Subject: Radar crawler for large sewers

We survey trunk sewers for water utilities. Collapses start as voids in the soil behind the wall, which a camera can't see. We need a tethered crawler that carries ground-penetrating radar along the pipe, holds it against the wall, and shows us the way with a camera that can look ahead and at the wall all round. We plan on 40 a year for our crews.

The pipes are round, DN 900 to DN 1200, with steps of up to 10 mm at the joints. We want to scan any line from the crown down to the springing line on either side, with the radar head's face no more than 10 mm off the wall. Our 900 MHz transmitter and receiver measure 70 x 124 x 24 mm each. Count the complete radar head as 3 kg.

It goes in level through a chamber opening of 1.2 x 1.0 m, on a davit, so keep it under 65 kg. It should drive at 0.25 m/s or more and pull 200 N of tether drag. The surface station supplies 120 V DC, and the crawler may draw 670 W. Everything works wet, among grit and stones, to IP67. If it dies in the pipe, we haul it out by a rope with up to 1800 N.

Crews must be able to change a damaged wheel unit, with all that carries it, in the van with hand tools, without opening the electronics.

A general machine shop will build it. It has no budget for moulds or casting patterns, and one fitter does the assembly.

**Design reasoning**

## What the pipe asks

The radar must face the wall squarely at the crown and at both springing lines, so it should turn about the pipe's own axis. The running gear then has to hold the body on that axis from DN 900 to DN 1200.

I estimate 48 kg. Adding up the assemblies gives nearer 55 kg, so I size with 540 N. With wheels 60° either side of straight down, each of four legs bears 540 / (4 x cos 60°) = 270 N. If two legs carry everything, each bears 540 N.

## Staying on the axis

| Choice | Alternative | Why it loses |
|---|---|---|
| Four radial legs, body on the pipe's axis | Low tracked carriage, turning axis 150 above the invert | In DN 1200 the radar would reach 1050 to the crown and 750 to the springing line, and meet the wall there 37° off square |
| Two-stage legs, 2 x 100 stroke | One stage | DN 900 to 1200 takes 157 of stroke; with 100 of guide that is 257 of sleeve, and the foot leaves 227 |
| Two-stage scissor lift, 270 bars | One-stage scissor | Reaching the DN 1200 wall at 49° takes 456 bars; the yokes stand 374 apart |
| Whole hull rolls on a spine | Several fixed antennas | Each covers one line only, and each adds 3 kg |

A hollow spine joins two end yokes, which carry the legs. A sealed drum, 180 across, rolls ±95° on the spine and carries the lift. Its centre hangs 40 below the axis, as a counterweight.

## Legs and feet

Three nested tubes run in acetal liners: a 112 square sleeve, an 86 x 85 middle stage and a 60 square inner stage. Ribs on the moving tubes guide them. One motor turns two Tr8 x 2 screws through three equal gears, so both stages move together. The screws lock themselves and need no brake.

With struts out, the tyres reach a radius of 605 with the legs extended and 415 with them drawn in. Two springs per foot give 150 to 405 N over 10 mm, so 270 N leaves about half the travel for bumps.

Each foot has one 15 mm axle with a wheel at each end. If one wheel bears all 540 N, the axle sees 540 x 76 / 331 = 124 MPa. The 18 mm hip pin then sees 540 N x 178 mm, and 145 N x 535 mm more when the wheels pull at their motor's peak. That is 174 N m, or about 300 MPa, so it is hardened stainless steel. The hips can be set by hand to 60, 48 or 36° from the vertical.

## Force on each axis

| Axis | Needs | Has |
|---|---|---|
| Wheels | 200 N pull | 4 x 7.5 N m / 0.1 m = 300 N |
| Leg | 270 N | about 1000 N at the foot (two screws take 1.74 N m of the motor's 2); guide friction leaves an estimated 540 N right out |
| Hull roll | 26 N m of weight and 18 of wall drag | 15 N m x 66/18, less losses: 52 N m, with brake |
| Lift | about 60 N x 2 / tan 12° = 565 N | 1100 N at the Tr12 x 2 screw |
| Camera roll | 0.12 N m, if all 1.2 kg sat 10 mm off axis, plus the drag of a lip seal | 0.3 N m |
| Camera tilt | below that; seal drag to be measured | 0.2 N m |

The lift's screw and nut bear thrust only. Two 10 mm shafts guide the crosshead.

## Keeping the radar on the wall

The lift brings the antenna's face from 363 to 658 from the axis. On top, two sprung rods give 20 mm of float. Their springs push with 45 to 74 N. At the crown, 3 kg of antenna leaves 15 to 45 N on the wall. A sensor on the float tells the lift when to stop. A rocker gives ±10° along the pipe, and both ends of the skid slope at 20° over 40 mm, a rise of 14.6.

The face is flat and 172 wide, so it rides on its long edges. The gap in the middle is 6.3 mm in DN 900 and 4.7 in DN 1200.

## Making 40 a year without moulds

| Pieces | Material | Process |
|---|---|---|
| Yokes, hull ends, housings, brackets | aluminium 6061-T6 | milled from plate or block |
| Sleeves | aluminium 6061-T6 | sawn from square tube, milled |
| Spine, drum, motor cans, hubs | aluminium 6061-T6 | turned |
| Leg stages, top boxes | aluminium 6063-T6 | sawn from extrusions, milled or tapped |
| Scissor bars | aluminium 7075-T6 | milled |
| Rims; leg and track covers, shields | aluminium 5052-H32 | spun; laser-cut, shields bent |
| Hip pins, axles, strut and float rods | stainless steel 420 | turned, hardened, ground |
| Leg gears; roll gears | 16MnCr5; 42CrMo4 | hobbed |
| Liners, rollers | acetal | milled; turned |
| Antenna case | PA12 | printed from powder, painted |
| Gaskets | NBR; foam for the antenna | laser-cut |

Extrusion gives the stages their ribs and the boxes their board slots over the full length. The antenna's cover must let radar through, so it is plastic.

Motors, lead screws, bevel gears, bearings, seals, tyres, connectors and most electronics are bought. The driver and antenna boards are made to our own layout.

## Power and leads

A 600 W converter in the drum makes 24 V. The converter's heat goes through a 10 mm aluminium tray into both end plates. Two trunk cables pass through the spine and hang in a loop that takes up the roll. The camera turns further, so it has a slip ring. The leg motors' leads are spiral cords that stretch with the stroke, with plugs under the top boxes.

## Assembly and service

The drum is built round the spine, then come yokes, boxes, lift and antenna. Legs are built from the inside out and slid onto their hip pins. Wheels and camera follow. A leg comes off after its end washer, lock screw, stud nut and three outside plugs. Once its stud is clear of the yoke, it is swung down to pass the lid or camera.

## Hauling it out

The tow bail leans upward, which brings the pull 17 under the rear box's centre, level with the lower screws. Those two M4 take about 870 N each, or 100 MPa. The bail's 10 mm legs bend by 900 N x 27 mm, which gives about 385 MPa with the tension at the thread's root. It is therefore hardened.

Legs and lift lock themselves, so a crawler that dies in DN 1200 comes to the opening 2 x 600 x sin 75° = 1160 wide and 1000 long, which leaves no room to pass. Each crawler therefore needs a bought 24 V battery box, with a reversing switch, a lead for either kind of plug and the boards' limit of 1.4 A; it isn't in the model yet. At the chamber the crew unplug the tether and hang the crawler on the davit, just clear of the floor. They pull the lift motor's plug at the drum's front end, then each leg motor's under the top boxes, and drive the motors in from the box. A leg or lift whose own motor has failed stays out, and that crawler may still not pass. Before release both need a hand drive that works past a dead motor; the model has none.

## Check against the brief

- DN 900 to DN 1200: met, 830 to 1210 with struts out. Under load DN 1200 uses the whole stroke; in an oversize pipe the body sits slightly low.
- Crown to springing lines: met, ±95°.
- Face within 10 mm: met on a plain wall, 6.3 at worst; missed for a moment where the skid rides over a 10 mm step, by then up to 16.3. A stiff, flat skid can't follow a step, so the buyer must say before release whether the scan may be poorer for about 0.3 m at such joints.
- Joint steps of 10 mm: the skid's slope rises 14.6, enough to ride up, but the pull there is still to be worked out; wheels to be tested.
- Radar modules and 3 kg head: met, the 24 mm modules have 24.5 mm between their ground plane and the screw bosses under them, and the springs' least 45 N carries the head's 29 N.
- Camera view: the range is met, 360° of roll and ±90° of tilt; whether the motors overcome the seals' drag is to be measured.
- Opening 1.2 x 1.0 m: met, 1.00 x 0.82 m with legs drawn in, at the camera's longest tilt. The yokes have holes for four shackles; how level it hangs on the davit is to be tested. A crawler that died in DN 1200 comes down to this once the battery box has drawn it in; it may still miss if a leg's or the lift's own motor has failed, until the hand drive is added.
- Under 65 kg: 48 to 55 kg estimated; to be weighed.
- 0.25 m/s: met, 30 rpm on 200 mm tyres is 0.31.
- 200 N of pull: the drives give it; grip on slime to be tested.
- 120 V, 670 W: to be measured. 600 W at about 90 % efficiency draws 667 W, so there is no slack. If it draws over 670 W, the controller's 25 A limit on the 24 V side must come down.
- IP67: to be tested. The antenna's foam gasket is the weakest seal.
- Grit and stones: covers and wipers are drawn for the legs, struts and low tracks; wear of guides and screws to be tested.
- 1800 N haul: not met while the lift has no breakaway; then to be tested. Bail and box screws are worked out; jammed wheels and a caught antenna are not.
- Leg change in the van: met, three fasteners and three outside plugs, with no box opened.
- 40 a year without moulds: no moulds or casting patterns, but the three extruded profiles need dies, and the spun rims a chuck; the buyer must say whether there is a budget for these.
- One fitter: not shown for 40 a year; the first assembly must be timed.

What I can't accept: the lift stays up without power, so a dead crawler drags its antenna through the pipe. Before release the lift needs a breakaway that yields before a caught antenna bends the scissor, proved by a haul with the antenna held fast. Still to be worked out are the pull along the pipe that bends the scissor, the pull that the skid sees at a 10 mm step, a breaking force between the two, and what holds the antenna once it has broken away. The model doesn't have this breakaway.

Also open: guide friction takes nearly half the leg's force at full reach. The estimated 540 N left only equals the load when two legs carry everything, so it must be measured, and the guides lengthened if it falls short. The converter's temperature rise, an estimated 35 K, needs a trial.

design.py (build123d, millimetres) builds the pieces and their assembly, and ends with product, the parts list, where each made piece names the folder of its shop programs. Its other words: bodies: what moves as one, the first standing still; joins: how the copies of a body hold; joints: a tree, each at 0 in the pose drawn; stops: copies that meet at the end of a range; loops: pins that close a linkage; couples: gears, screws, belts and cables; rolls: how it runs on the floor; springs: their two ends; cables: drawn only; order: each copy with the way it comes from, and how far; show: about six seconds of the product at work; along: threaded on before the wire is fixed; yearly: how many are made in a year; spec: the ratings, loads, sizes and flows of such a product; drives: what moves each axis; tools: tool points with their payload. Part 1 of 6:

FILE: design.py
"""In-pipe radar crawler: four telescopic legs, a rolling hull, a scissor lift with the antenna, and a pan-and-tilt camera."""
from collections import defaultdict
from contextlib import contextmanager
from functools import cache
from math import acos, asin, atan, copysign, cos, degrees, hypot, radians, sin, tan

from build123d import *


# ---- Fasteners and fits; every thread is set with medium-strength threadlocker
PITCH = {1.6: 0.35, 2: 0.4, 2.5: 0.45, 3: 0.5, 4: 0.7, 5: 0.8, 6: 1, 8: 1, 10: 1, 12: 1.5, 20: 1.5}  # ISO 261; M8 to M20 fine
CLEARANCE = {1.6: 1.8, 2: 2.4, 2.5: 2.9, 3: 3.4, 4: 4.5, 5: 5.5, 6: 6.6, 10: 10.5}  # ISO 273
CAP_HEAD = {1.6: 3, 2: 3.8, 2.5: 4.5, 3: 5.5, 4: 7, 5: 8.5, 6: 10}  # ISO 4762
SUNK_HEAD = 2.24  # ISO 10642: head across, in thread diameters
LEAD_IN, END_PLAY = 0.5, 0.1
BACKLASH = 0.08  # of cut teeth, in modules
RUN, PRESS = 0.04, 0.02  # a shaft that runs is so much under size, one that is pressed so much over
FLANGE = 1  # of every plain bush
GASKET, GASKET_GAP = 1, 0.85  # as cut, and squeezed
SCREW_RING = 0.75  # depth of the seat for a 1 mm O-ring round a screw
# A turned profile is a list of (diameter, z) or (diameter, z, chamfer)
gear_rim = lambda module, teeth, face: [(module * (teeth + 2), z) for z in face]

# ---- Seats of standard parts
AXLE_RACE, AXLE_SEAL, SPINE_RACE, SPINE_SEAL, NECK_RACE, NECK_SEAL = 28, 26, 52, 58, 32, 35  # 6902, seal 15 x 26; 6808, seal 45 x 58; 6804, seal 25 x 35
LEG_BEARING, THRUST_BEARING, PINION_BEARING = (6, 17, 9), (8, 22, 11), (15, 28, 10)  # double-row 30/6, 30/8 and 3902: bore, outside, width
SEAL_SEAT, TWIN_SEAL_W = 7.3, 8  # depth for a shaft seal; width of one with two lips
STRUT_SEAT, WIPER_D, WIPER_W, SCREW_TIP, PINION_SEAT, TRUNNION_SEAT, LIFT_NUT_D = 14, 16, 3, 6.1, 12, 10, 18
GLAND_M, VALVE_M, STRUT_M, TETHER_M, LEG_PLUG_M, SMALL_PLUG_M = 12, 10, 20, 20, 10, 8
MAGNET_D, MAGNET_L, MAGNET_SEAT, HALL = 3, 4, 3.1, (4, 3, 1.5)  # a magnet and a Hall switch mark the zero of each turning axis

# ---- Stance. In a leg, z runs outward from the pipe's axis, x away from the hull, y across
SPLAY = 60  # from the vertical
LEG_X = 256
AXLE_R, AXLE_U, TRACK = 490, 109, 250

# ---- Wheel
TYRE_D, TYRE_W, CARCASS_D, SHOULDER_R = 200, 58, 176, 95
LUGS, LUG_T, LUG_SWEEP = 16, 6, 36
RIM_T, RIM_BORE, RIM_BOLTS, VALVE_HOLE, VALVE_Z = 2.5, 36, 26, 8, 13.5
RIM_DISH = [(RIM_BORE / 2, 0), (40, 0, 6), (43.5, 22, 6.5), (57, 24.5)]  # radius, height, bend radius
HUB_BACK, HUB_SEAT, HUB_FLANGE, HUB_NOSE, WHEEL_WASHER_T = 19, 12, 7, 15, 2.5
HUB = [(HUB_SEAT, -HUB_BACK, 0.5), (30, -HUB_BACK, 0.5), (30, -RIM_T - HUB_FLANGE), (62, -RIM_T - HUB_FLANGE, 0.5), (62, -RIM_T, 0.5), (RIM_BORE - 0.3, -RIM_T),
       (RIM_BORE - 0.3, HUB_NOSE, 1), (24, HUB_NOSE, 1), (24, 7), (HUB_SEAT, 7, 0.5)]
KEY_W, KEY_L, KEY_SUNK, KEY_AT, KEYWAY_TO = 4, 20, 2.5, 119, 7.8  # DIN 6885 A 4 x 4 x 20

# ---- Sleeve and hip
SLEEVE, SLEEVE_WALL, SLEEVE_CORNER, SLEEVE_FROM, SLEEVE_TO = 112, 4, 3, 36, 222
NOTCH_W, NOTCH_L, DRAIN_R, DRAIN_S = 76, 27, 145, 35
HIP_R, HIP_S, HIP_PIN, HIP_SEAT, HIP_FILLET = 50, 38, 18, 20, 1.5
HIP_SWING, HIP_STEP, LOCK_ARM, LOCK_HOLE = 24, 12, 75, 8.7  # at every step the wheels of a pair clear each other over the whole stroke
LOCK_M, LOCK_L, LOCK_DOG, LOCK_DOG_L = 12, 16, 8.5, 3.25  # ISO 4028, short dog point
# A stud in an arc slot of the yoke ends the hip's swing and ties the sleeve to the yoke's arm. Its disc springs press with 1000 N: 36 N m of drag against the leg's 26
STUD_ARM, STUD_ANGLE, STUD_M, STUD_PITCH, STUD_L, STUD_SLOT = 90, 60, 8, 1.25, 30, 8.4
DRAG_D, DRAG_WASHER_T, DISC_T, DISC_H, THIN_NUT_H = 24, 2, 0.9, 1, 6.5  # a disc is 1.25 high when free
ROOT_CAP_T, ROOT_CAP_W, PLUG_WAY = 2, 106, 11  # every hole on a leg lead's way lets its plug through
ROOT_CAP_SCREWS = [(side * (SLEEVE - SLEEVE_WALL) / 2, y) for side in (-1, 1) for y in (-16, 16)]
LEG_SWITCH, LEG_SWITCH_S, LEG_SWITCH_R, LEG_SWITCH_SCREWS = (28, 10, 7), -23, 76, (-9, 1)  # sees the middle stage over the last 25 mm of its way in

# ---- Telescope
STROKE = 100  # of each stage
MIDDLE_W, MIDDLE_H, MIDDLE_WALL, MIDDLE_TO = 86, 85, 3, 377
MIDDLE_FROM = HIP_R + HIP_PIN / 2 + STROKE  # drawn in, it stops on the hip pin
INNER, INNER_WALL, INNER_FROM, INNER_TO = 60, 3, 275, 512
RIB_U, RIB_W, RIB_H = 14, 8, 4.5
LINER_W, LINER_T, LINER_L, LINER_PITCH, LINER_ROWS, LINER_U = 64, 8, 150, 43, 4, 27
LINER_POCKET = (14, 136, 6, 6.5)  # in its back: width, length, depth, radius
SHIM_T = 1  # behind each liner; picked from 0.5 to 1.5 to suit the tubes as they come, for 0.2 to 0.4 of play over the ribs
RIB_BLOCK_L, RIB_BLOCK_T, COLLAR_T, COLLAR_U = 12, 4, 1, 24
RIB_BLOCK_R = SLEEVE_TO + STROKE + 1 + RIB_BLOCK_L / 2
COLLAR_SCREWS = [(a * COLLAR_U, b * (MIDDLE_H / 2 - MIDDLE_WALL - SHIM_T - LINER_T / 2)) for a in (-1, 1) for b in (-1, 1)]
SLOT_W, SLOT_TO = 24, 369
PANEL_W, PANEL_L, PANEL_FROM, COVER_L, COVER_T = 36, 178, 192, 114, 1
COVER_R, COVER_SCREWS = PANEL_FROM + COVER_L / 2 + 0.3, [(x, y) for x in (-12, 12) for y in (-51, 51)]
ROOT_T, ROOT_WEB, KEEPER_T, KEEPER_HOLE = 12, 5, 2, 14
ROOT_POCKETS = [((0, -30), 42, 12), ((0, 32.5), 42, 7), ((32.5, 0), 8, 54)]  # clear of the screws' thrust: place, length, width
LEG_MODULE, LEG_TEETH, LEG_GEAR_HUB, LEG_GEAR_L = 1, 24, 3, 9
LEG_GEAR_BORE, LEG_GEAR_FLAT = 6.05, 2.55  # a D bore takes the torque
LEG_GEAR = [(5, -LEG_GEAR_L), *gear_rim(LEG_MODULE, LEG_TEETH, (-LEG_GEAR_L, -LEG_GEAR_HUB)), (9.4, -LEG_GEAR_HUB), (9.4, 0), (5, 0)]
OUTER_SCREW_U, LEG_CENTRES, LEG_MOTOR_ANGLE = -36.5, LEG_MODULE * LEG_TEETH, -15
INNER_SCREW_U = OUTER_SCREW_U + LEG_CENTRES
LEG_SCREWS = [(OUTER_SCREW_U, 0), (INNER_SCREW_U, 0)]
LEG_MOTOR_AT = (INNER_SCREW_U + LEG_CENTRES * cos(radians(LEG_MOTOR_ANGLE)), LEG_CENTRES * sin(radians(LEG_MOTOR_ANGLE)))
GEAR_ROOM, GEAR_ROOM_H, GEAR_CASE_R, GEAR_CASE_H, GEAR_CASE_SCREW = 26.8, 15.5, 14.6, 17, 11.5
LEG_LEAD, NUT_L, NUT_W, NUT_H, NUT_FLOAT, OUTER_NUT_R, INNER_NUT_R = 2, 18, 17, 11, 0.3, 206, 292
CAGE_L, CAGE_W, CAGE_H, CAGE_FLOOR = 30, 22, 20, 8
NUT_HOLES = [(y, z) for y in (-7, 7) for z in (-5, 5)]
LEAD_WAYS, GUIDE_D, GUIDE_WALL, GUIDE_L = [(3, 19), (19, 19)], 14, 1, 95  # a tube for the coiled lead of each motor
CAP_WAYS, LEAD_BENDS = LEAD_WAYS + [(-45, LEG_SWITCH_S)], (11, 15, 7)
TIP_FROM, TIP_L, TIP_SCREW_S = 352, 12, 16
LEG_SCREW_R = MIDDLE_FROM + LEG_BEARING[2]  # its collar
LEG_TAIL = -LEG_BEARING[2] - LEG_GEAR_L  # from the collar to the back of the gear
PLUG_CAP, PLUG_L, PLUG_WALL = 8, 36, 12
BRACKET_HOLES, LEAD_OUT_R = [(y, z) for y in (-12, 12) for z in (485, 504)], 494.5

# ---- Foot
BRACKET_FROM, BRACKET_W, BRACKET_H, BRACKET_GAP, BRACKET_FLOOR, BRACKET_RELIEF = 425, 72, 52, 48, 18, 14
FOOT_PLUG_R, FOOT_CLIP_R = 451, 466  # the wheel motor's lead parts between the bracket's cheeks
BRIDGE_T, BRIDGE_HOLES = 13, [(x, y) for x in (52, 74) for y in (-30, 30)]
STRUT_S, STRUT_D, STRUT_L, STRUT_ROD, STRUT_TRAVEL = 47, 27, 67, 12, 10
STRUT_FROM = BRACKET_FROM - BRIDGE_T - STRUT_L
STRUT_PILOT, STRUT_PILOT_L, STRUT_NOSE, COLLAR_H = 22, 3, 16, 12  # the cylinder is piloted in the bridge, the rod in a collar of the axle housing
NOSE_THREAD = (STRUT_L + STRUT_PILOT_L + 3, STRUT_L + STRUT_NOSE)
CYLINDER = [(22, 0, 0.3), (STRUT_D, 0, 0.5), (STRUT_D, STRUT_L, 0.5), (STRUT_PILOT - RUN, STRUT_L), (STRUT_PILOT - RUN, STRUT_L + STRUT_PILOT_L), (17.6, STRUT_L + STRUT_PILOT_L), (17.6, NOSE_THREAD[0]),
            (STRUT_M, NOSE_THREAD[0]), (STRUT_M, NOSE_THREAD[1], 1), (WIPER_D, NOSE_THREAD[1], 0.3), (WIPER_D, NOSE_THREAD[1] - WIPER_W), (STRUT_SEAT, NOSE_THREAD[1] - WIPER_W),
            (STRUT_SEAT, STRUT_L - 3, 0.3), (20.6, STRUT_L - 3), (20.6, 11), (22.4, 11), (22.4, 9), (22, 9)]
CAP_IN = 20
CAP = [(0, -5), (STRUT_D, -5, 1.5), (STRUT_D, 0, 0.3), (20.4, 0), (20.4, 2), (22, 2), (22, 9, 0.7), (20.4, 9), (20.4, CAP_IN, 0.5), (STRUT_SEAT, CAP_IN, 0.3), (STRUT_SEAT, 8), (12.5, 8), (12.5, -1), (0, -1)]
ROD_TAIL, ROD_COLLAR, ROD_L, ROD_THREAD = 9, 49, 97, 10
ROD = [(0, 0), (STRUT_ROD - RUN, 0, 0.5), (STRUT_ROD - RUN, ROD_COLLAR), (19, ROD_COLLAR, 0.3), (19, ROD_COLLAR + 5, 0.3), (STRUT_ROD - RUN, ROD_COLLAR + 5), (STRUT_ROD - RUN, ROD_L, 0.5),
       (6.6, ROD_L), (6.6, ROD_L + 2), (8, ROD_L + 2), (8, ROD_L + ROD_THREAD, 0.7), (0, ROD_L + ROD_THREAD)]
STRUT_SPRING = {"wire": 2.5, "outer": 19, "active_coils": 6, "free_length": 43, "fitted_length": ROD_TAIL + ROD_COLLAR - CAP_IN - FLANGE}
HOUSING_R, HOUSING_BACK, HOUSING_L, HOUSING_BORE, PILOT = 26, 39, 110, 47, 38
TUBE_HOLES, TUBE_FLANGE, TUBE_L, TUBE_SPIGOT = 21, 5, 50, 10
TUBE_PILOT, TUBE_M, TUBE_PITCH, TUBE_THREAD, MOUTH_THREAD = 48.5, 48, 1, (-7.5, -13.5), (-6, -14)  # each axle tube is piloted and screwed into the housing, M48 x 1
HOUSING_MOUTH = [(0, 0), (TUBE_PILOT + 2 * LEAD_IN, 0), (TUBE_PILOT, -LEAD_IN), (TUBE_PILOT, MOUTH_THREAD[0]), *[(TUBE_M, z) for z in MOUTH_THREAD], (48.4, MOUTH_THREAD[1]), (48.4, -16), (0, -16)]
AXLE_TUBE = [(AXLE_RACE - PRESS, -TUBE_SPIGOT, 0.5), (42, -TUBE_SPIGOT), (42, TUBE_THREAD[1], 0.3), (TUBE_M, TUBE_THREAD[1], 0.7), (TUBE_M, TUBE_THREAD[0]), (46.4, TUBE_THREAD[0]), (46.4, -5.5),
             (TUBE_PILOT - RUN, -5.5), (TUBE_PILOT - RUN, -3.5), (46.2, -3.5), (46.2, -1.5), (TUBE_PILOT - RUN, -1.5), (TUBE_PILOT - RUN, 0),
             (2 * HOUSING_R, 0, 0.3), (2 * HOUSING_R, TUBE_FLANGE, 0.5), (31, TUBE_FLANGE), (31, TUBE_L, 0.5), (AXLE_SEAL, TUBE_L, 0.5), (AXLE_SEAL, TUBE_L - 2 * SEAL_SEAT), (24, TUBE_L - 2 * SEAL_SEAT), (24, -3), (AXLE_RACE - PRESS, -3)]
AXLE_SHOULDER, AXLE_STEP, AXLE_END = HOUSING_L / 2 - TUBE_SPIGOT - END_PLAY, TRACK / 2 - HUB_BACK, TRACK / 2 + 6.5
AXLE_GROUND = [(17 - 0.02, AXLE_SHOULDER), (15 - 0.02, AXLE_STEP), (HUB_SEAT - 0.02, AXLE_END)]  # each diameter and where it ends: crown wheel; bearing and seals; hub
AXLE_HALF = [AXLE_GROUND[0], (AXLE_GROUND[1][0], AXLE_SHOULDER), (*AXLE_GROUND[1], 0.5), (AXLE_GROUND[2][0], AXLE_STEP), (*AXLE_GROUND[2], 0.5), (5, AXLE_END), (5, AXLE_END - 12.5), (4.2, AXLE_END - 12.5), (4.2, AXLE_END - 15), (0, AXLE_END - 15)]
AXLE = [(d, -z, *c) for d, z, *c in AXLE_HALF[::-1]] + AXLE_HALF
# At the motor's current limit, with 1.5 for shock, the bevel teeth bear 430 MPa at the root and 1470 on the flank
BEVEL_MODULE, PINION_TEETH, CROWN_TEETH, BEVEL_FACE, CROWN_PIN = 1.5, 15, 30, 8, 19
MOTOR_FACE, FLANGE_HOLES = HOUSING_BACK + 4, [(x, y) for x in (-18, 18) for y in (-23, 23)]
FLANGE_NOSE = 9  # from the motor's face; it keeps the pinion's bearing in
PINION_BACK = MOTOR_FACE - FLANGE_NOSE  # from the axle to the back of that bearing
MOTOR_FLANGE = [(42, -8, 0.3), (68, -8, 0.5), (68, 4, 0.3), (PILOT - RUN, 4), (PILOT - RUN, 5.5), (35.7, 5.5), (35.7, 7.5), (PILOT - RUN, 7.5), (PILOT - RUN, FLANGE_NOSE, 0.5), (21, FLANGE_NOSE), (21, 3), (22.1, 3), (22.1, 0, 0.3), (42.4, 0), (42.4, -2), (42, -2)]
CAN_D, CAN_L, CAN_NOSE, CAN_FLOOR = 44, 110, 6.85, 5
CAN = [(GLAND_M, -CAN_L), (CAN_D, -CAN_L, 2), (CAN_D, 0), (40.4, 0), (40.4, 2), (42, 2), (42, CAN_NOSE, 0.7), (37, CAN_NOSE), (37, CAN_FLOOR - CAN_L), (GLAND_M, CAN_FLOOR - CAN_L)]
GUARD_W, GUARD_SEAT, GUARD_SCREWS, GUARD_TIP_SCREWS = 32, 30, [(y, -26) for y in (-9, 9)], [(28, y) for y in (-11, 11)]
GUARD = [(-118, 22.5), (-118, 33), (-113, 38), (-97, 38, 4.5), (-91, 44), (-38, 44), (-29, 33, 4.5), (-22, 33, 4.5), (-19, 37), (6, 37), (9, 34), (9, HOUSING_R), (-HOUSING_BACK - 13, HOUSING_R, 4.5), (-HOUSING_BACK - 19, 22.5)]

# ---- Yokes, spine and top boxes
YOKE_T, YOKE_R, YOKE_ARM, YOKE_ARM_W = 12, 97, 138, 124
FRONT_ARM_TOP = 69  # the front yoke has no disc
SHACKLE_HOLE, SHACKLES = 9, {-1: (52.5, 39), 1: (56, 66)}  # the robot is lifted by four 8 mm D shackles, two through each yoke
YOKE_X = LEG_X - SLEEVE / 2 - FLANGE - YOKE_T
HIP_PIN_L = YOKE_T + SLEEVE + 2 * FLANGE + 0.2
HIP_FLANGE, HIP_FLANGE_T, HIP_BOLTS = 44, 5, 15  # the flange takes the leg's 170 N m into the yoke
HIP_PIN_SHAPE = [(0, -HIP_FLANGE_T), (HIP_FLANGE, -HIP_FLANGE_T, 0.5), (HIP_FLANGE, 0, 0.3), (HIP_PIN - RUN, 0), (HIP_PIN - RUN, HIP_PIN_L, 1),
                 (6, HIP_PIN_L), (6, HIP_PIN_L - 14), (5, HIP_PIN_L - 14), (5, HIP_PIN_L - 17), (0, HIP_PIN_L - 17)]
HIP_WASHER = [(6.6, 0), (26, 0, 0.3), (26, 5, 1.5), (6 * SUNK_HEAD, 5), (6.6, 5 - (6 * SUNK_HEAD - 6.6) / 2)]
SPINE_D, SPINE_BODY, SPINE_BORE, SPINE_SEAT, SPINE_BOLTS = 40, 43, 22, 5, 15.5
SPINE_END, SPINE_WINDOW = YOKE_X + SPINE_SEAT, (26, 18, 4.5)  # window: length, width, radius
SPINE_DOWEL, SPINE_DOWEL_OUT, SPINE_DOWELS = (5, 16), 4, 15  # four at each end clock the yoke and take 116 N m without the screws' friction
BOX_W, BOX_H, BOX_WALL, BOX_L, BOX_Z, BOX_CHAMFER = 84, 48, 4, 155, 66, 9
BOX_X = YOKE_X + YOKE_T + GASKET_GAP
BOX_PORTS = [(-33, 15), (33, 15), (-36, -18), (36, -18), (0, 18)]
TRUNK_GLAND, CAMERA_GLAND = 60, 105  # in the floor
LEG_SOCKETS = [(23, 14 + 16 * k) for k in range(3)]  # in the floor, on each side: for leg motor, wheel motor and leg switch
SOCKETS, SOCKET_Y = {-1: (48, 83), 1: (32,)}, -6
BOARD_L, BOARD_W, BOARD_T, BOARD_SLOT, BOARD_HOLES = 154.6, 78, 1.6, 4, [(x, y) for x in (-72, -16) for y in (-31, 31)]
BAY_L, BAY_W, HEADER_H = 36, 72, 3.7  # the board's four sockets lie flat and face the lid, across a bay between two fingers that hold the board endwise
HEADER_X, TRUNK_HEADER, AUX_HEADER, AXIS_HEADERS = BOARD_L / 2 - BAY_L, 7.2, -7.2, (26, -26)
HEADER_PEGS = [(HEADER_X - 4.6, y) for y in (TRUNK_HEADER, *[y + side * 5.35 for y in AXIS_HEADERS for side in (-1, 1)])]  # Micro-Fit 3.0 right-angle headers
AUX_PITCH, AUX_PEG_D, AUX_PEG_BACK = 2.5, 1.7, 3.2  # the auxiliary socket is a Nano-Fit right-angle header, so its plug and the trunk's can't be swapped
AUX_PEGS = [(HEADER_X - AUX_PEG_BACK, AUX_HEADER + side * AUX_PITCH) for side in (-1, 1)]
LID_T, LID_RIM, LID_X = 8, 8, BOX_X + BOX_L + GASKET_GAP
LID_RIM_HOLES = [(x, (BOX_H + LID_RIM) / 2) for x in (-24, 0, 24)] + [(side * (BOX_W + LID_RIM) / 2, y) for side in (-1, 1) for y in (-22, 8)]
TETHER_NUT_H, TETHER_THREAD, TETHER_BACK = 4, 14, 20  # from the lid's outer face
BAIL_D, BAIL_W, BAIL_Z, BAIL_TILT, BAIL_BEND, BAIL_THREAD, BAIL_OUT, BAIL_ARM = 10, 66, 22, 28, 18, 28, 25, 58
LID_EARTH, TRAY_EARTH, TAG_T = (22, -12), (-104, -20), 2

# ---- Hull
DRUM_D, DRUM_WALL, DRUM_DROP, DRUM_X = 180, 4, 40, {-1: -120, 1: 162}
DRUM_L = DRUM_X[1] - DRUM_X[-1]
DRUM_SEAT, DRUM_SEAT_L = 173.5, 4  # bored for the end plates' spigots
DRUM_GROOVE, DRUM_GROOVE_D = (215, 226), 178.4  # it runs right round
DRUM_END = lambda z, way: [(DRUM_D, z, 0.3), (DRUM_SEAT, z, 0.3), (DRUM_SEAT, z + way * DRUM_SEAT_L), (DRUM_D - 2 * DRUM_WALL, z + way * DRUM_SEAT_L)]
DRUM = DRUM_END(0, 1)[::-1] + [(DRUM_D, DRUM_GROOVE[0]), *[(DRUM_GROOVE_D, z) for z in DRUM_GROOVE], (DRUM_D, DRUM_GROOVE[1])] + DRUM_END(DRUM_L, -1)
END_T, END_R, END_HUB, SADDLE_L, SADDLE_IN, SADDLE_OUT = 10, 91, 8, 14, 30, 78
DRUM_RING = 2 * 88  # O-ring 174 x 2
FRONT_GROOVE = (79, 85, 3)  # inside the front plate's rim: radii and depth
TIE, TIE_Y, TIE_Z = 10, 48, 54  # two tie bars on the right and the power tray on the left join the end plates
HULL_PLUGS, VALVE_AT = [(-48, -14, -25), (-48, -40, 45), (22, -48, -45)], (0, -95)  # for lift motor, radar and home switch: place, and turn from upright
SPINE_HALF = lambda x: [(SPINE_BODY - 2 * RUN, x - 2 * END_PLAY), (SPINE_D, x - 2 * END_PLAY), (SPINE_D, x + 6.5), (SPINE_D - RUN, x + 6.5), (SPINE_D - RUN, SPINE_END - 3.5),
                        (37.7, SPINE_END - 3.5), (37.7, SPINE_END - 1.5), (SPINE_D - RUN, SPINE_END - 1.5), (SPINE_D - RUN, SPINE_END, 0.5), (SPINE_BORE, SPINE_END, 0.5)]
SPINE_TRACK, NECK_TRACK = (SPINE_D, 45, 13), (20.04, 25, 18)  # hard rings for the lip seals to run on: bore, outside, length
WEAR_RING = lambda inside, outside, length: [(inside, 0, 0.3), (outside, 0, 0.8), (outside, length, 0.8), (inside, length, 0.3)]
ROLL_SWING, ROLL_STOP_R, DOWEL_D, HULL_DOWEL, YOKE_DOWEL = 95, 80, 10, (16, 7), (24, 10)  # a dowel in the hull meets two in the rear yoke: length, depth
ROLL_INDEX_R, PAN_INDEX_R, TILT_INDEX_R = 25.5, 17.5, 11
SPINE_WAIST = [(SPINE_BODY - 2 * RUN, -76), (36, -66), (36, 110), (SPINE_BODY - 2 * RUN, 120)]  # between the trunks' saddle and the roll gear
SPINE = [(d, -z, *c) for d, z, *c in SPINE_HALF(-DRUM_X[-1] - END_HUB)[::-1]] + SPINE_WAIST + SPINE_HALF(DRUM_X[1] - END_HUB)
ROLL_MODULE, ROLL_TEETH, ROLL_PINION_TEETH, ROLL_GEAR_X, ROLL_GEAR_L, ROLL_GEAR_W = 1.25, 66, 18, 126, 24, 14
ROLL_CENTRES = ROLL_MODULE * (ROLL_TEETH + ROLL_PINION_TEETH) / 2
ROLL_GEAR = [(SPINE_BODY, 0, 0.5), (58, 0, 0.5), (58, ROLL_GEAR_L - ROLL_GEAR_W), *gear_rim(ROLL_MODULE, ROLL_TEETH, (ROLL_GEAR_L - ROLL_GEAR_W, ROLL_GEAR_L)), (SPINE_BODY, ROLL_GEAR_L, 0.5)]
ROLL_GEAR_WEB = (28, 36, 9)  # recess between hub and rim: radii and depth
ROLL_KEY_W, ROLL_KEY_H, ROLL_KEY_L, ROLL_KEY_SUNK = 8, 7, 22, 4  # DIN 6885 A
ROLL_KEYWAY_TO = SPINE_BODY / 2 + 3.3
MOUNT_X, MOUNT_T, MOUNT_W, MOUNT_H, MOUNT_HOLES = 113, 8, 80, 56, [(x, y) for x in (-35, 35) for y in (-13, 13)]
ROLL_PINION_X, ROLL_PINION_FACE, ROLL_PIN_AT = MOUNT_X + MOUNT_T + 1, (13, 29), 7
ROLL_PINION = [(12, 0, 0.3), (19, 0, 0.3), (19, ROLL_PINION_FACE[0]), *gear_rim(ROLL_MODULE, ROLL_PINION_TEETH, ROLL_PINION_FACE), (14, ROLL_PINION_FACE[1]), (14, 38.8, 0.3), (10 - RUN, 38.8), (10 - RUN, 46, 0.5), (0, 46), (0, 24), (12, 24)]
TRAY_X, TRAY_L, TRAY_H, BOARD_TRAY_T, TRAY_SCREWS = 25, 170, 2 * TIE_Z + TIE, 6, (-75, 75)
FUSES_AT, FUSES_HOLES = (-40, 41), [(-16, 0), (16, 0)]
CONVERTER_AT, CONVERTER_HOLES = (58, 0), [(x, y) for x in (-53, 53) for y in (-25, 25)]  # full brick
COMPUTER_AT, COMPUTER_HOLES = (-28, -6), [(x, y) for x in (-18, 18) for y in (-30, 30)]
CHOPPER_AT, CHOPPER_HOLES = (139, 0), [(-10, y) for y in (-25, 25)]
TRAY_WAY, TRAY_WAYS = 20, [(-96, 27), (-74, -42)]  # grommets for the trunks' cores and for those that cross the hull
# The trunks leave the spine over a saddle, and hang in a loop between a clamp there and one on the power tray; over the whole roll the loop rises and falls by 46
TRUNK_D, TRUNK_X, TRUNK_PITCH, TRUNK_BEND, TRUNK_SAG = 6, TRAY_WAYS[0][0], 7, 18, 55
SADDLE_BEND, CLAMP_L, CLAMP_W, CLAMP_H, CLAMP_BITE, CLAMP_SCREWS, TRAY_CLAMP_Z = (14, 11), 30, 10, 9, 0.6, (-11, 11), -31
CLAMP_SEAT = SADDLE_BEND[0] + TRUNK_BEND - TRUNK_D / 2
SKIRT_FROM, SKIRT_W, SKIRT_H, SKIRT_T, SKIRT_SCREWS, SKIRT_Y = 20, 20, 45, 3, (-30, 30), 63
SKIRT_L = DRUM_X[1] - SADDLE_L - 0.5 - SKIRT_FROM

# ---- Lift
DECK_Z, DECK_T, DECK_X, DECK_W, DECK_SCREW_Y = 56, 6, (-165, 172), 190, 60
DECK_WINDOWS, DECK_CLIP_X = [(-141, 42), (-28, 78)], -156  # open to the rear, for the lift's motor and its slide: start and width
PIVOT_H, PIVOT_X, JOURNAL, BUSH_SEAT, BOSS_R = 14, -144, 8, 10, 9
PIVOT_Z = DECK_Z + DECK_T + PIVOT_H
BAR_L, BAR_DEPTH, BAR_ANGLE, BAR_ANGLES = 270, 14, 47, (12, 49)
SPAN, RISE = BAR_L * cos(radians(BAR_ANGLE)), BAR_L * sin(radians(BAR_ANGLE))
SLIDE = [BAR_L * cos(radians(a)) for a in BAR_ANGLES[::-1]]  # the rear pivot behind the front one, raised and closed
INNER_BAR_Y, INNER_BAR_T, OUTER_BAR_T, SOCKET_DEPTH = 56, 10, 19, 12
OUTER_BAR_Y = INNER_BAR_Y + INNER_BAR_T + FLANGE + END_PLAY
JOURNAL_L = OUTER_BAR_Y + SOCKET_DEPTH - INNER_BAR_Y + END_PLAY
JOURNAL_END = lambda z: [(12, z), (JOURNAL - RUN, z), (JOURNAL - RUN, z + JOURNAL_L, 0.5), (4, z + JOURNAL_L), (4, z + JOURNAL_L - 10.5), (3.3, z + JOURNAL_L - 10.5), (3.3, z + JOURNAL_L - 12.5), (0, z + JOURNAL_L - 12.5)]
CROSS_ROD = [(d, -z) + tuple(c) for d, z, *c in JOURNAL_END(INNER_BAR_Y - END_PLAY)[::-1]] + JOURNAL_END(INNER_BAR_Y - END_PLAY)
CENTRE_PIN = [(0, -3), (12, -3, 0.5)] + JOURNAL_END(0)
BRACE_AT, BRACE_W, BRACE_T, BRACE_SCREWS = BAR_L / 2 - 24, 16, 6, (-4, 4)
BLOCK_SCREWS, TRACK_SCREWS = (-13, 13), (SLIDE[0] - 13, SLIDE[1] + 13)
ROLLER_D, ROLLER_L, TRACK_TRAVEL = 14, INNER_BAR_T - 0.5, SLIDE[1] - SLIDE[0]
TRACK_OUTLINE, TRACK_COVER_SCREWS = [(TRACK_TRAVEL / 2 + 19, -PIVOT_H), (TRACK_TRAVEL / 2 + 19, 11, 3)], [(side * (TRACK_TRAVEL / 2 + 13), 3) for side in (-1, 1)]
ROLLER = [(JOURNAL + 0.1, -FLANGE), (18, -FLANGE), (18, -END_PLAY), (ROLLER_D - 0.1, -END_PLAY), (ROLLER_D - 0.1, ROLLER_L, 0.5), (JOURNAL + 0.1, ROLLER_L, 0.3)]
LOW_TRACK_Y = INNER_BAR_Y + INNER_BAR_T + 2 * FLANGE + END_PLAY
LIFT_SCREW_Z, LIFT_LEAD, LIFT_MOTOR_X, THRUST_X, EAR_Y, LIFT_NUT_HOLES = 70, 2, -25, 142, 46, (-12.5, 12.5)
THRUST_T, THRUST_KEEPER_T, THRUST_SCREWS = 14, 2.5, [(-16, 0), (16, 0)]
CROSSHEAD_T, CROSS_PIN_IN = 16, 20
RAIL_D, RAIL_L, RAIL_IN, CROSSHEAD_L = 10, 170, 5.5, 52  # two shafts guide the crosshead in pitch and yaw, so that screw and nut bear thrust only
RAILS = [(side * 27, -4) for side in (-1, 1)]  # from the screw
BAR_POCKETS, KNUCKLE_SEAMS = [(15, 98), (101, 122)], (5, 14)  # from a bar's middle, and from its inner face
BAR_WALL, LOWER_CLIPS, UPPER_CLIP = 3, (0.2, 0.8), 0.6  # clips for the lead, as shares of the far outer bars
COUPLING_X, COUPLING_D, COUPLING_L, COUPLING_HUB, COUPLING_SCREWS = -15, 25, 28, 10.5, (5, 23)
SWITCH_AT, SWITCH_SCREWS = (-120, -91), (-10, 10)
TOP_Z = PIVOT_Z + 2 * RISE + PIVOT_H
TOP_T, TOP_X, TOP_W = 6, (-163, 150), 232

# ---- Antenna and its mount
ANTENNA_X = -5
HANGER_L, HANGER_H, HANGER_T, HANGER_Y, HANGER_SCREWS, SHELF_T = 60, 81, 8, 30, (-22, 22), 6
FLOAT_RODS, FLOAT, FLOAT_ROD_D, FLOAT_SOCKET = (-14, 14), 20, 10, 8
FLOAT_TOP = FLANGE + TOP_T + FLOAT + FLOAT_SOCKET  # from the collar
FLOAT_ROD = [(0, -92), (FLOAT_ROD_D - RUN, -92, 0.5), (FLOAT_ROD_D - RUN, -4), (16, -4, 0.3), (16, 0, 0.3), (FLOAT_ROD_D - RUN, 0), (FLOAT_ROD_D - RUN, FLOAT_TOP, 0.5), (5, FLOAT_TOP), (5, FLOAT_TOP - 12), (4.2, FLOAT_TOP - 12), (4.2, FLOAT_TOP - 14.5), (0, FLOAT_TOP - 14.5)]
VANE_T, VANE_W, VANE_GAP = 2, 18, 1.5  # the float sensor reads the end of a vane on the rods, which the rocker doesn't move
FLOAT_SPRING = {"wire": 1.4, "outer": 15, "active_coils": 18, "free_length": 103, "fitted_length": HANGER_H - 2 * FLANGE - 4 - VANE_T}
HEAD_L, HEAD_W, HEAD_H, ROCK_H, ROCK, ROCK_SPRINGS, ROCK_POCKET = 70, 28, 18, 10, 10, (-27, 27), 15
ROCK_SPRING = {"wire": 1.2, "outer": 10, "active_coils": 6, "free_length": 26.5, "fitted_length": ROCK_H + PIVOT_H - HEAD_H + ROCK_POCKET}
ROCK_BLOCK_Y = HEAD_W / 2 + FLANGE + END_PLAY
CRADLE_L, CRADLE_W, CRADLE_T, CRADLE_HOLES = 180, 112, 5, [(x, y) for x in (-81, 81) for y in (-47, 47)]
JUNCTION_X, JUNCTION_L, JUNCTION_W, JUNCTION_H, JUNCTION_DEPTH, JUNCTION_LID = -104, 46, 70, 34, 42, 5
JUNCTION_PORTS, JUNCTION_FEET, JUNCTION_GLANDS = [(x, y) for x in (-30, 30) for y in (-12, 12)], [(x, 25) for x in (-30, 30)], (16, 34)
JUNCTION_RECESS = 5  # sinks the plugs clear of the scissor's inner bars
SENSOR_X, SENSOR_HOLES = -80, [(x, y) for x in (-20, 20) for y in (-22, 22)]
CASE_L, CASE_W, CASE_R, CASE_WALL = 302, 172, 28, 3
CASE_Z = TOP_Z + TOP_T + FLOAT + ROCK_H + PIVOT_H + CRADLE_T + GASKET_GAP
BAND_Z, TUB_H, SEAT_Z, SKID_Z, CASE_H = 42, 57, 54, 86, 105
RAMP_L, RAMP_ANGLE, RAMP_BLEND = 40, 20, 40  # both ends of the top slope, to ride over a step of 10 at a pipe joint
FOAM, FOAM_GAP, CASE_PAD, CASE_STOP = 3, 2, 16, 8  # the case's gasket as cut and squeezed, the pads and stops of its screws
CASE_SCREWS, PILLARS, PLANE_Z, PLANE_T = [(x, y) for x in (-135, 135) for y in (-70, 70)], [(x, y) for x in (-108, 108) for y in (-68, 68)], 36, 2
CASE_GLAND = (-16, 59)  # in the floor
ELEMENTS, ELEMENT_L, ELEMENT_W, SPACER_L = (-64, 64), 120, 130, 50
SHIELD_W, SHIELD_T, SHIELD_CORNER, FEED_HOLE = 128, 0.5, 2, 10  # a metal cavity under each element
ELEMENT_HOLES, RADAR_HOLES = [(x, y) for x in (-54, 54) for y in (-59, 59)], [(x, y) for x in (-28, 28) for y in (-58, 58)]

# ---- Camera; z runs forward from the front lid
CAMERA_Z, NECK_D, NECK_L, NECK_BOLTS = 5, 62, 27, 24
BODY_FROM, BODY_L, BODY_W, BODY_H, BODY_DECK = 28, 52, 76, 70, 31
BODY_PANEL = (52, 38, 0.6)
NECK = [(24, 0, 0.5), (NECK_D, 0, 0.5), (NECK_D, NECK_L, 2), (20, NECK_L), (20, 69, 0.5), (12.5, 69, 0.3), (12.5, 20), (24, 20)]
FORK_SCREWS, DECK_SCREWS = [(x, y) for x in (-22, 22) for y in (-30.5, 30.5)], [(-13, -20), (13, 20)]
SMALL_MODULE, SMALL_PINION_TEETH, PAN_TEETH, TILT_TEETH, MICRO_PLATE, MICRO_HOLES = 0.5, 16, 88, 56, 2.5, (-4.5, 4.5)
PAN_CENTRES, TILT_CENTRES = (SMALL_MODULE * (n + SMALL_PINION_TEETH) / 2 for n in (PAN_TEETH, TILT_TEETH))
PAN_FACE, TILT_FACE, SMALL_PINION_W = (5, 9), (6, 10), 5
PAN_GEAR = [(19.95, 0, 0.3), (23.5, 0), (23.5, PAN_FACE[0]), *gear_rim(SMALL_MODULE, PAN_TEETH, PAN_FACE), (19.95, PAN_FACE[1])]
TILT_GEAR = [(8, 0, 0.3), (16, 0, 0.3), (16, TILT_FACE[0]), *gear_rim(SMALL_MODULE, TILT_TEETH, TILT_FACE), (8, TILT_FACE[1], 0.3)]
SMALL_PINION = [(0, 0), *gear_rim(SMALL_MODULE, SMALL_PINION_TEETH, (0, SMALL_PINION_W)), (0, SMALL_PINION_W)]
D_BORE, D_FLAT = 3.05, 1.02  # for the micro motor's shaft
FORK_FROM, FORK_BASE, FORK_W, TILT_Z, CHEEK_PAST = BODY_FROM + BODY_L + GASKET_GAP, 7, 78, 49, 16  # the tilt axis from the fork's back
CHEEK_CHANNEL = (16, 50, 5)
CHEEK_SCREWS = [(y, z) for y in (-13, 13) for z in (11, 34, 57)]
RING_TANG = 4  # across the slip ring's drive flats
EYE_W, EYE_H, EYE_BACK, EYE_FRONT, EYE_WALL, BEZEL_T = 58, 70, 28, 21, 4, 6
TRUNNION_OUT, TRUNNION_IN = FORK_W / 2 - 3, 14
CHEEK_IN = EYE_W / 2 + FLANGE + END_PLAY
TRUNNION = [(4, TRUNNION_IN, 0.3), (8 - RUN, TRUNNION_IN, 0.5), (8 - RUN, 26), (6.4, 26), (6.4, 27.5), (8 - RUN, 27.5), (8 - RUN, CHEEK_IN), (TRUNNION_SEAT - RUN, CHEEK_IN, 0.3), (TRUNNION_SEAT - RUN, TRUNNION_OUT), (4, TRUNNION_OUT, 0.5)]
BEZEL_SCREWS, LAMPS, LAMP_D = [(x, y) for x in (-22, 22) for y in (-30.5, 30.5)], [(x, y) for x in (-12, 12) for y in (-23, 23)], 8
GLASS_D, GLASS_T, APERTURE, HOLDER_T = 36, 3, 30, 5
GLASS_RING, GLASS_RING_GAP = 32, 1.55  # O-ring 32 x 2, squeezed by 15 to 30 % over the tolerances of glass and groove
CAMERA_BOARD, LENS_ROOM = 24, 18  # an M12 lens stands 17 off its board
HOLDER_SCREWS, MODULE_SCREWS, TILT_MOUNT_SCREWS = [(0, -22.5), (0, 22.5)], [(x, y) for x in (-9.5, 9.5) for y in (-9.5, 9.5)], [(10, -11), (10, 11)]
TILT_MOTOR_X, CONTROLLER_Z = 14.5, 44

# ---- Gear motors as sold: diameter, gearbox, length in all, shaft, over its flat, shaft's length, pilot, its height, bolt circle, thread, its depth
LEG_MOTOR = (28, 33, 83, 6, 5.5, 16, 16, 2, 22, 3, 5)
DRIVE_MOTOR = (36, 39.5, 110.5, 8, 7, 20, 22, 2.5, 28, 3, 7)
ROLL_MOTOR = (56, 61.5, 191, 12, 12, 32, 32, 4, 44, 5, 10)

# ---- Other units as sold
BUSH_FLANGE = {8: 15, 10: 18, 12: 20, 18: 26}
BEARING_W, GLAND_H, GLAND_THREAD, MICRO_L = 7, 19, 6, 27
RADAR, ABSORBER, SENSOR, SWITCH, CONTROLLER, STANDOFF_L = (70, 124, 24), (100, 108, 45), (50, 54, 46), (28, 8, 22), (40, 24, 8), 6
CONNECTOR_TILT, CONNECTOR_L, CONNECTOR_KNEE = 35, 55, 20
COUPLER_M, COUPLER = 18, (7, 15)  # the plug's coupling nut, M18 x 1
SMALL_PLUG = (SMALL_PLUG_M, 10, 24, 19, 27)  # angled, on its socket: thread, diameter, height, height and reach of the outlet
LEG_PLUG_D, LEG_PLUG_L, LEG_SOCKET_H, FOOT_PLUG_L, FOOT_CLIP_H, FOOT_CLIP_SEAT = 10, 29, 3, 62, 12, 4.5
CONVERTER, COMPUTER, FUSES, CHOPPER = (117, 61), (44, 68), (40, 14), (36, 60)
LIFT_NUT_FLANGE, MODULE_T, SLIP_RING_L, CLIP_EYE = 5, 12, 28, 4.5

AXIS_Z = (AXLE_R + SHOULDER_R) * cos(radians(SPLAY)) + (TRACK + TYRE_W) / 2 * sin(radians(SPLAY))  # the lower wheels stand on their outer shoulders

X, Y, Z = Vector(1, 0, 0), Vector(0, 1, 0), Vector(0, 0, 1)
DOWN, UP = (Align.CENTER, Align.CENTER, Align.MAX), (Align.CENTER, Align.CENTER, Align.MIN)
BOTH = (-1, 1)


# ================================================================ Features
def frame(origin, z=Z, x=None, y=None):
    """A place with its z, and its x or y, along the given ways."""
    return Plane(origin, x_dir=x if y is None else Vector(y).cross(Vector(z)), z_dir=z).location


def spots(way, points):
    """Places on a face that looks along way."""
    return [frame(p, way) for p in points]


def flat(points, z, way=Z):
    return spots(way, [(x, y, z) for x, y in points])


def ring_of(radius, count=4, start=45):
    return [(radius * cos(radians(start + k * 360 / count)), radius * sin(radians(start + k * 360 / count))) for k in range(count)]


def rounded_path(points, closed=True):
    """Edges through points (x, y), or (x, y, radius) where the corner is round."""
    at, runs = [Vector(p[0], p[1]) for p in points], []
    for k, p in enumerate(points):
        if len(p) < 3 or not p[2]:
            runs.append([at[k]])
            continue
        a, b = (at[k - 1] - at[k]).normalized(), (at[(k + 1) % len(at)] - at[k]).normalized()
        half = acos(a.dot(b)) / 2
        runs.append([at[k] + a * (p[2] / tan(half)), at[k] + (a + b).normalized() * (p[2] / sin(half) - p[2]), at[k] + b * (p[2] / tan(half))])
    edges = []
    for k, run in enumerate(runs):
        after = runs[(k + 1) % len(runs)][0]
        edges += [Edge.make_three_point_arc(*run)] if len(run) == 3 else []
        edges += [Edge.make_line(run[-1], after)] if (closed or k + 1 < len(runs)) and (after - run[-1]).length > 1e-6 else []
    return edges


def outline(points):
    return Face(Wire(rounded_path(points)))


def mirrored(half):
    """The whole of an outline that is given for x >= 0."""
    return half + [(-x, *rest) for x, *rest in half[::-1] if x]


def oblong(length, width, radius=0):
    return outline([(x * length / 2, y * width / 2, radius) for x, y in ((1, -1), (1, 1), (-1, 1), (-1, -1))])


def chamfered(profile):
    """Radii and heights of a turned profile whose corners are (diameter, z) or (diameter, z, chamfer)."""
    at, out = [Vector(p[0] / 2, p[1]) for p in profile], []
    for k, p in enumerate(profile):
        out += [at[k] + (at[n % len(at)] - at[k]).normalized() * p[2] for n in (k - 1, k + 1)] if len(p) > 2 else [at[k]]
    return [(p.X, p.Y) for p in out]


def turned(profile):
    revolve(Plane.XZ * outline(chamfered(profile)), Axis.Z)


def slab(face, low, high, mode=Mode.ADD):
    """The face, raised from low to high at each current place."""
    add(Solid.extrude(face.moved(Pos(0, 0, low)), Z * (high - low)), mode=mode)


def pocket(length, width, depth, radius):
    slab(oblong(length, width, radius), -depth, 0, Mode.SUBTRACT)


def bore(d, depth, lead=0):
    Cylinder(d / 2, depth, align=DOWN, mode=Mode.SUBTRACT)
    if lead:
        Cone(d / 2, d / 2 + lead, lead, align=DOWN, mode=Mode.SUBTRACT)


def tapped(m, depth):
    """A blind thread, with the tap drill's hole under it."""
    bore(m, depth)
    bore(m - PITCH[m], depth + 2 * PITCH[m])


def countersunk(m, depth):
    bore(CLEARANCE[m], depth, (SUNK_HEAD * m - CLEARANCE[m]) / 2)


def counterbored(m, sink, depth):
    bore(CLEARANCE[m], depth)
    bore(CAP_HEAD[m] + 0.5, sink)


def ring_seats(m, places):
    with Locations(*places):
        bore(m + 2.6, SCREW_RING)


def flank(module, teeth, backlash):
    """Radius and half angle along an involute flank of 20 degrees, from root to tip."""
    pitch = module * teeth / 2
    base, root = pitch * cos(radians(20)), pitch - 1.25 * module
    involute = lambda r: degrees(tan(a := acos(min(base / r, 1))) - a)
    radii = [max(base, root) + (pitch + module - max(base, root)) * k / 3 for k in range(4)]
    return [(r, 90 / teeth - degrees(backlash / 2 / pitch) + involute(pitch) - involute(r)) for r in [root] * (root < base) + radii]

def gear_outline(module, teeth):
    """Spur teeth, the first on +x."""
    side, edges = flank(module, teeth, BACKLASH * module), []
    at = lambda r, a: Vector(r * cos(radians(a)), r * sin(radians(a)))
    for k in range(teeth):
        a = 360 * k / teeth
        for way in BOTH:
            points = [at(r, a + way * half) for r, half in side]
            edges += [Edge.make_line(*points[:2])] * (len(points) > 4) + [Edge.make_three_point_arc(points[-4], points[-2], points[-1])]
        edges += [Edge.make_line(at(side[-1][0], a - side[-1][1]), at(side[-1][0], a + side[-1][1])), Edge.make_line(at(side[0][0], a + side[0][1]), at(side[0][0], a + 360 / teeth - side[0][1]))]
    return Face(Wire(edges))


def cut_teeth(module, teeth, low, high):
    slab(Face(Wire.make_circle(module * (teeth + 4) / 2), [gear_outline(module, teeth).outer_wire()]), low, high, Mode.SUBTRACT)


def d_shape(d, over):
    """A circle with a flat on +x, over so far from its centre."""
    return Face(Wire.make_circle(d / 2)).cut(oblong(d, d).moved(Pos(over + d / 2, 0))).face()


def fillet_corners(sketch, radius, where):
    """The sketch with those of its corners rounded for which where(x, y) holds."""
    face = sketch.face()
    return face.fillet_2d(radius, [v for v in face.vertices() if where(v.X, v.Y)])


def annulus(inside, outside, centre=(0, 0)):
    return Face(Wire.make_circle(outside), [Wire.make_circle(inside)]).moved(Pos(*centre))


def plate(face, thickness, *rows):
    """A flat piece; each row is a diameter and the places of its holes."""
    with BuildPart() as part:
        slab(face, 0, thickness)
        for d, points in rows:
            with Locations(*flat(points, thickness)):
                bore(d, thickness)
    return part.part


# ================================================================ Legs
def about_hip(arm, angle):
    """Along the leg and toward its underside: a point at arm from the hip, angle above the leg's line."""
    return HIP_R + arm * cos(radians(angle)), HIP_S - arm * sin(radians(angle))


def liner_spots(half_height, mouth):
    return [frame((u, side * half_height, mouth - LINER_L / 2 + (k - (LINER_ROWS - 1) / 2) * LINER_PITCH), Y * side) for side in BOTH for u in (-LINER_U, LINER_U) for k in range(LINER_ROWS)]


def nut_spots(u, r):
    return spots(-X, [(u, y, r + z) for y, z in NUT_HOLES])


def leg_switch_spots(r):
    return spots(-X, [(-SLEEVE / 2, LEG_SWITCH_S, r + z) for z in LEG_SWITCH_SCREWS])


def cover_place(r):
    return frame((MIDDLE_W / 2 - COVER_T, 0, r), X, x=Y)


def root_spots(half_height, r):
    return [frame((u, side * half_height, r + ROOT_T / 2), Y * side) for side in BOTH for u in (-LINER_U, LINER_U)]


def stage_section(width, height, wall):
    """Outline and hole of a telescope stage, with two guide ribs above and below."""
    x, y = width / 2, height / 2
    top = [(x, y - 1), (x - 1, y)] + [p for u in (RIB_U, -RIB_U) for p in ((u + RIB_W / 2, y), (u + RIB_W / 2, y + RIB_H), (u - RIB_W / 2, y + RIB_H), (u - RIB_W / 2, y))] + [(1 - x, y), (-x, y - 1)]
    return top + [(-a, -b) for a, b in top], [(a * (x - wall), b * (y - wall)) for a, b in ((1, 1), (-1, 1), (-1, -1), (1, -1))]


def grease_pockets(half_height, mouth):
    with Locations(*[frame((u, side * (half_height + RIB_H), mouth - 16 - k * LINER_PITCH), Y * side) for side in BOTH for u in (-RIB_U, RIB_U) for k in range(LINER_ROWS)]):
        bore(5, 3)


def sleeve_section():
    with BuildSketch(mode=Mode.PRIVATE) as section:
        RectangleRounded(SLEEVE, SLEEVE, SLEEVE_CORNER)
        Rectangle(SLEEVE - 2 * SLEEVE_WALL, SLEEVE - 2 * SLEEVE_WALL, mode=Mode.SUBTRACT)
    return section.sketch.face()


def sleeve(low):
    """low: the side of y that faces the floor."""
    half, length = SLEEVE / 2, SLEEVE_TO - SLEEVE_FROM
    with BuildPart() as part:
        extrude(sleeve_section(), amount=length)
        with Locations(frame((half, 0, length), X, x=Y)):  # room for the foot's bridge
            pocket(NOTCH_W, 2 * NOTCH_L, SLEEVE_WALL, 6)
        with Locations(frame((half, 0, 90), X, x=Y)):
            pocket(84, 120, 1.5, 6)
        with Locations(*[frame((u, side * half, length / 2), Y * side, x=X) for side in BOTH for u in (-44, 44)]):
            pocket(12, length - 12, 1.5, 4)
        with Locations(*liner_spots(half, length)):
            countersunk(3, SLEEVE_WALL)
        with Locations(*nut_spots(-half, OUTER_NUT_R - SLEEVE_FROM)):
            countersunk(3, SLEEVE_WALL)
        with Locations(*[frame((side * half, low * HIP_S, HIP_R - SLEEVE_FROM), X * side) for side in BOTH]):
            bore(HIP_SEAT, SLEEVE_WALL, LEAD_IN)
        on_wall = lambda r, s: frame((-half, low * s, r - SLEEVE_FROM), -X)
        with Locations(*[on_wall(*about_hip(LOCK_ARM, a)) for a in range(0, HIP_SWING + 1, HIP_STEP)]):
            bore(LOCK_HOLE, SLEEVE_WALL, 0.3)
        with Locations(on_wall(*about_hip(STUD_ARM, STUD_ANGLE))):
            bore(STUD_M, SLEEVE_WALL)
        with Locations(*[frame((-half, side * DRAIN_S, DRAIN_R - SLEEVE_FROM), -X, x=Y) for side in BOTH]):
            pocket(22, 4, SLEEVE_WALL, 2)
        with Locations(*leg_switch_spots(LEG_SWITCH_R - SLEEVE_FROM)):
            countersunk(3, SLEEVE_WALL)
        with Locations(*flat(ROOT_CAP_SCREWS, 0, -Z)):
            tapped(2, 5)
    return part.part


@cache
def make_sleeve_a():
    return sleeve(1)


@cache
def make_sleeve_b():
    return sleeve(-1)


@cache
def make_liner():
    """Its back lies on y = 0, its outer end on z = 0."""
    with BuildPart() as part:
        with Locations((0, -LINER_T / 2, 0)):
            Box(LINER_W, LINER_T, LINER_L, align=DOWN)
        with Locations(*[frame((u, -LINER_T, -LINER_L / 2), -Y, x=X) for u in (-RIB_U, RIB_U)]):
            pocket(RIB_W + 0.4, LINER_L, RIB_H - 0.3, 0)
        with Locations(*liner_spots(0, 0)[2 * LINER_ROWS:]):
            bore(3, LINER_T)
        with Locations(frame((0, 0, -LINER_L / 2), Y, x=X)):
            pocket(*LINER_POCKET)
        with Locations(*[(side * COLLAR_U, -LINER_T / 2) for side in BOTH]):
            tapped(3, 6)
    return part.part


@cache
def make_liner_shim():
    screws = [(p.position.X, p.position.Z) for p in liner_spots(0, LINER_L / 2)[2 * LINER_ROWS:]]
    return plate(oblong(LINER_W, LINER_L, 1), SHIM_T, (CLEARANCE[3], screws + [(0, RIB_BLOCK_R - MIDDLE_TO + LINER_L / 2)]))


@cache
def make_root_cap():  # shuts the sleeve's upper end and anchors the leads
    return plate(oblong(SLEEVE, ROOT_CAP_W, SLEEVE_CORNER), ROOT_CAP_T, (CLEARANCE[2], ROOT_CAP_SCREWS), (PLUG_WAY, CAP_WAYS))


@cache
def make_stage_cover():
    return plate(oblong(PANEL_W - 0.6, COVER_L, 5), COVER_T, (CLEARANCE[3], COVER_SCREWS))


@cache
def make_stage_collar():
    """Keeps stones out of the middle stage's mouth."""
    with BuildPart() as part:
        slab(oblong(MIDDLE_W, MIDDLE_H, 2), 0, COLLAR_T)
        slab(Face(outline(stage_section(INNER, INNER, INNER_WALL)[0]).outer_wire().offset_2d(0.8, Kind.INTERSECTION)), 0, COLLAR_T, Mode.SUBTRACT)
        with Locations(*flat(COLLAR_SCREWS, COLLAR_T)):
            bore(CLEARANCE[3], COLLAR_T)
    return part.part


def rib_block_spots(r):
    return [frame((0, side * MIDDLE_H / 2, r), Y * side, x=X) for side in BOTH]


@cache
def make_rib_block():
    """Shuts the channel between the ribs."""
    with BuildPart() as part:
        slab(oblong(2 * RIB_U - RIB_W - 0.6, RIB_BLOCK_L, 1), 0, RIB_BLOCK_T)
        with Locations((0, 0, RIB_BLOCK_T)):
            countersunk(3, RIB_BLOCK_T)
    return part.part


@cache
def make_middle_stage():
    length, (outside, hole) = MIDDLE_TO - MIDDLE_FROM, stage_section(MIDDLE_W, MIDDLE_H, MIDDLE_WALL)
    with BuildPart() as part:
        slab(outline(outside), 0, length)
        slab(outline(hole), 0, length, Mode.SUBTRACT)
        with Locations(frame((-MIDDLE_W / 2, 0, 0), -X, x=Y)):  # the outer lead screw lies here
            pocket(SLOT_W, 2 * (SLOT_TO - MIDDLE_FROM), MIDDLE_WALL, 5)
        with Locations(frame((MIDDLE_W / 2, 0, PANEL_FROM + PANEL_L / 2 - MIDDLE_FROM), X, x=Y)):
            pocket(PANEL_W, PANEL_L, COVER_T, 5)
        with Locations(cover_place(COVER_R - MIDDLE_FROM)):
            pocket(24, 50, MIDDLE_WALL, 5)  # to reach the motor's lead
            with Locations(*COVER_SCREWS):
                bore(3, MIDDLE_WALL)
        with Locations(*liner_spots(MIDDLE_H / 2, length), *root_spots(MIDDLE_H / 2, 0)):
            countersunk(3, MIDDLE_WALL)
        with Locations(*spots(-X, [(-MIDDLE_W / 2, side * TIP_SCREW_S, TIP_FROM + TIP_L / 2 - MIDDLE_FROM) for side in BOTH]), *rib_block_spots(RIB_BLOCK_R - MIDDLE_FROM)):
            bore(3, MIDDLE_WALL)
        grease_pockets(MIDDLE_H / 2, length)
    return part.part


@cache
def make_inner_stage():
    length, (outside, hole) = INNER_TO - INNER_FROM, stage_section(INNER, INNER, INNER_WALL)
    with BuildPart() as part:
        slab(outline(outside), 0, length)
        slab(outline(hole), 0, length, Mode.SUBTRACT)
        with Locations(frame((-INNER / 2, 0, length - 70), -X, x=Y)):
            pocket(46, 122, 0.8, 5)
        with Locations(frame((-INNER / 2, -15, length - 17), -X)):  # drain
            bore(9, INNER_WALL)
        with Locations(*nut_spots(-INNER / 2, INNER_NUT_R - INNER_FROM)):
            countersunk(3, INNER_WALL)
        with Locations(*spots(X, [(INNER / 2, y, r - INNER_FROM) for y, r in BRACKET_HOLES])):
            bore(CLEARANCE[6], INNER_WALL)
        with Locations(frame((INNER / 2, 0, LEAD_OUT_R - INNER_FROM), X)):
            bore(PLUG_WAY, INNER_WALL)
        grease_pockets(INNER / 2, length)
    return part.part


@cache
def make_end_plug():
    half = INNER / 2 - INNER_WALL - 0.15
    with BuildPart() as part:
        slab(oblong(INNER, INNER + 2 * RIB_H, 2), 0, PLUG_CAP)
        slab(outline([(half, -half, 1), (half, half, 1), (half - PLUG_WALL, half, 1), (half - PLUG_WALL, -half, 1)]), -PLUG_L, 0)  # takes the foot's screws
        slab(oblong(2 * half, 2 * half, 1), -4, 0)
        with Locations(frame((-PLUG_WALL / 2, 0, -4), -Z, x=X)):
            pocket(36, 46, PLUG_CAP, 8.5)
        with Locations(*[(0, side * (INNER / 2 + RIB_H), PLUG_CAP) for side in BOTH]):  # open between the ribs
            pocket(2 * RIB_U - RIB_W, 2 * RIB_H, PLUG_CAP, 3.5)
        with Locations(*spots(X, [(half, y, r - INNER_TO) for y, r in BRACKET_HOLES])):
            bore(6, PLUG_WALL)
        with Locations(frame((half, 0, LEAD_OUT_R - INNER_TO), X)):
            bore(PLUG_WAY, PLUG_WALL)
    return part.part


def gear_case_screws():
    """In the waists between the three gears."""
    at = [Vector(p) for p in (*LEG_SCREWS, LEG_MOTOR_AT)]
    return [tuple((a + b) / 2 + (b - a).normalized().cross(Z) * side * GEAR_CASE_SCREW)[:2] for a, b in zip(at, at[1:]) for side in BOTH]


def gear_case_outline():
    return Face(outline([*LEG_SCREWS, LEG_MOTOR_AT][::-1]).outer_wire().offset_2d(GEAR_CASE_R))


def leg_motor_screws():
    return [(LEG_MOTOR_AT[0] + x, LEG_MOTOR_AT[1] + y) for x, y in ring_of(LEG_MOTOR[8] / 2)]
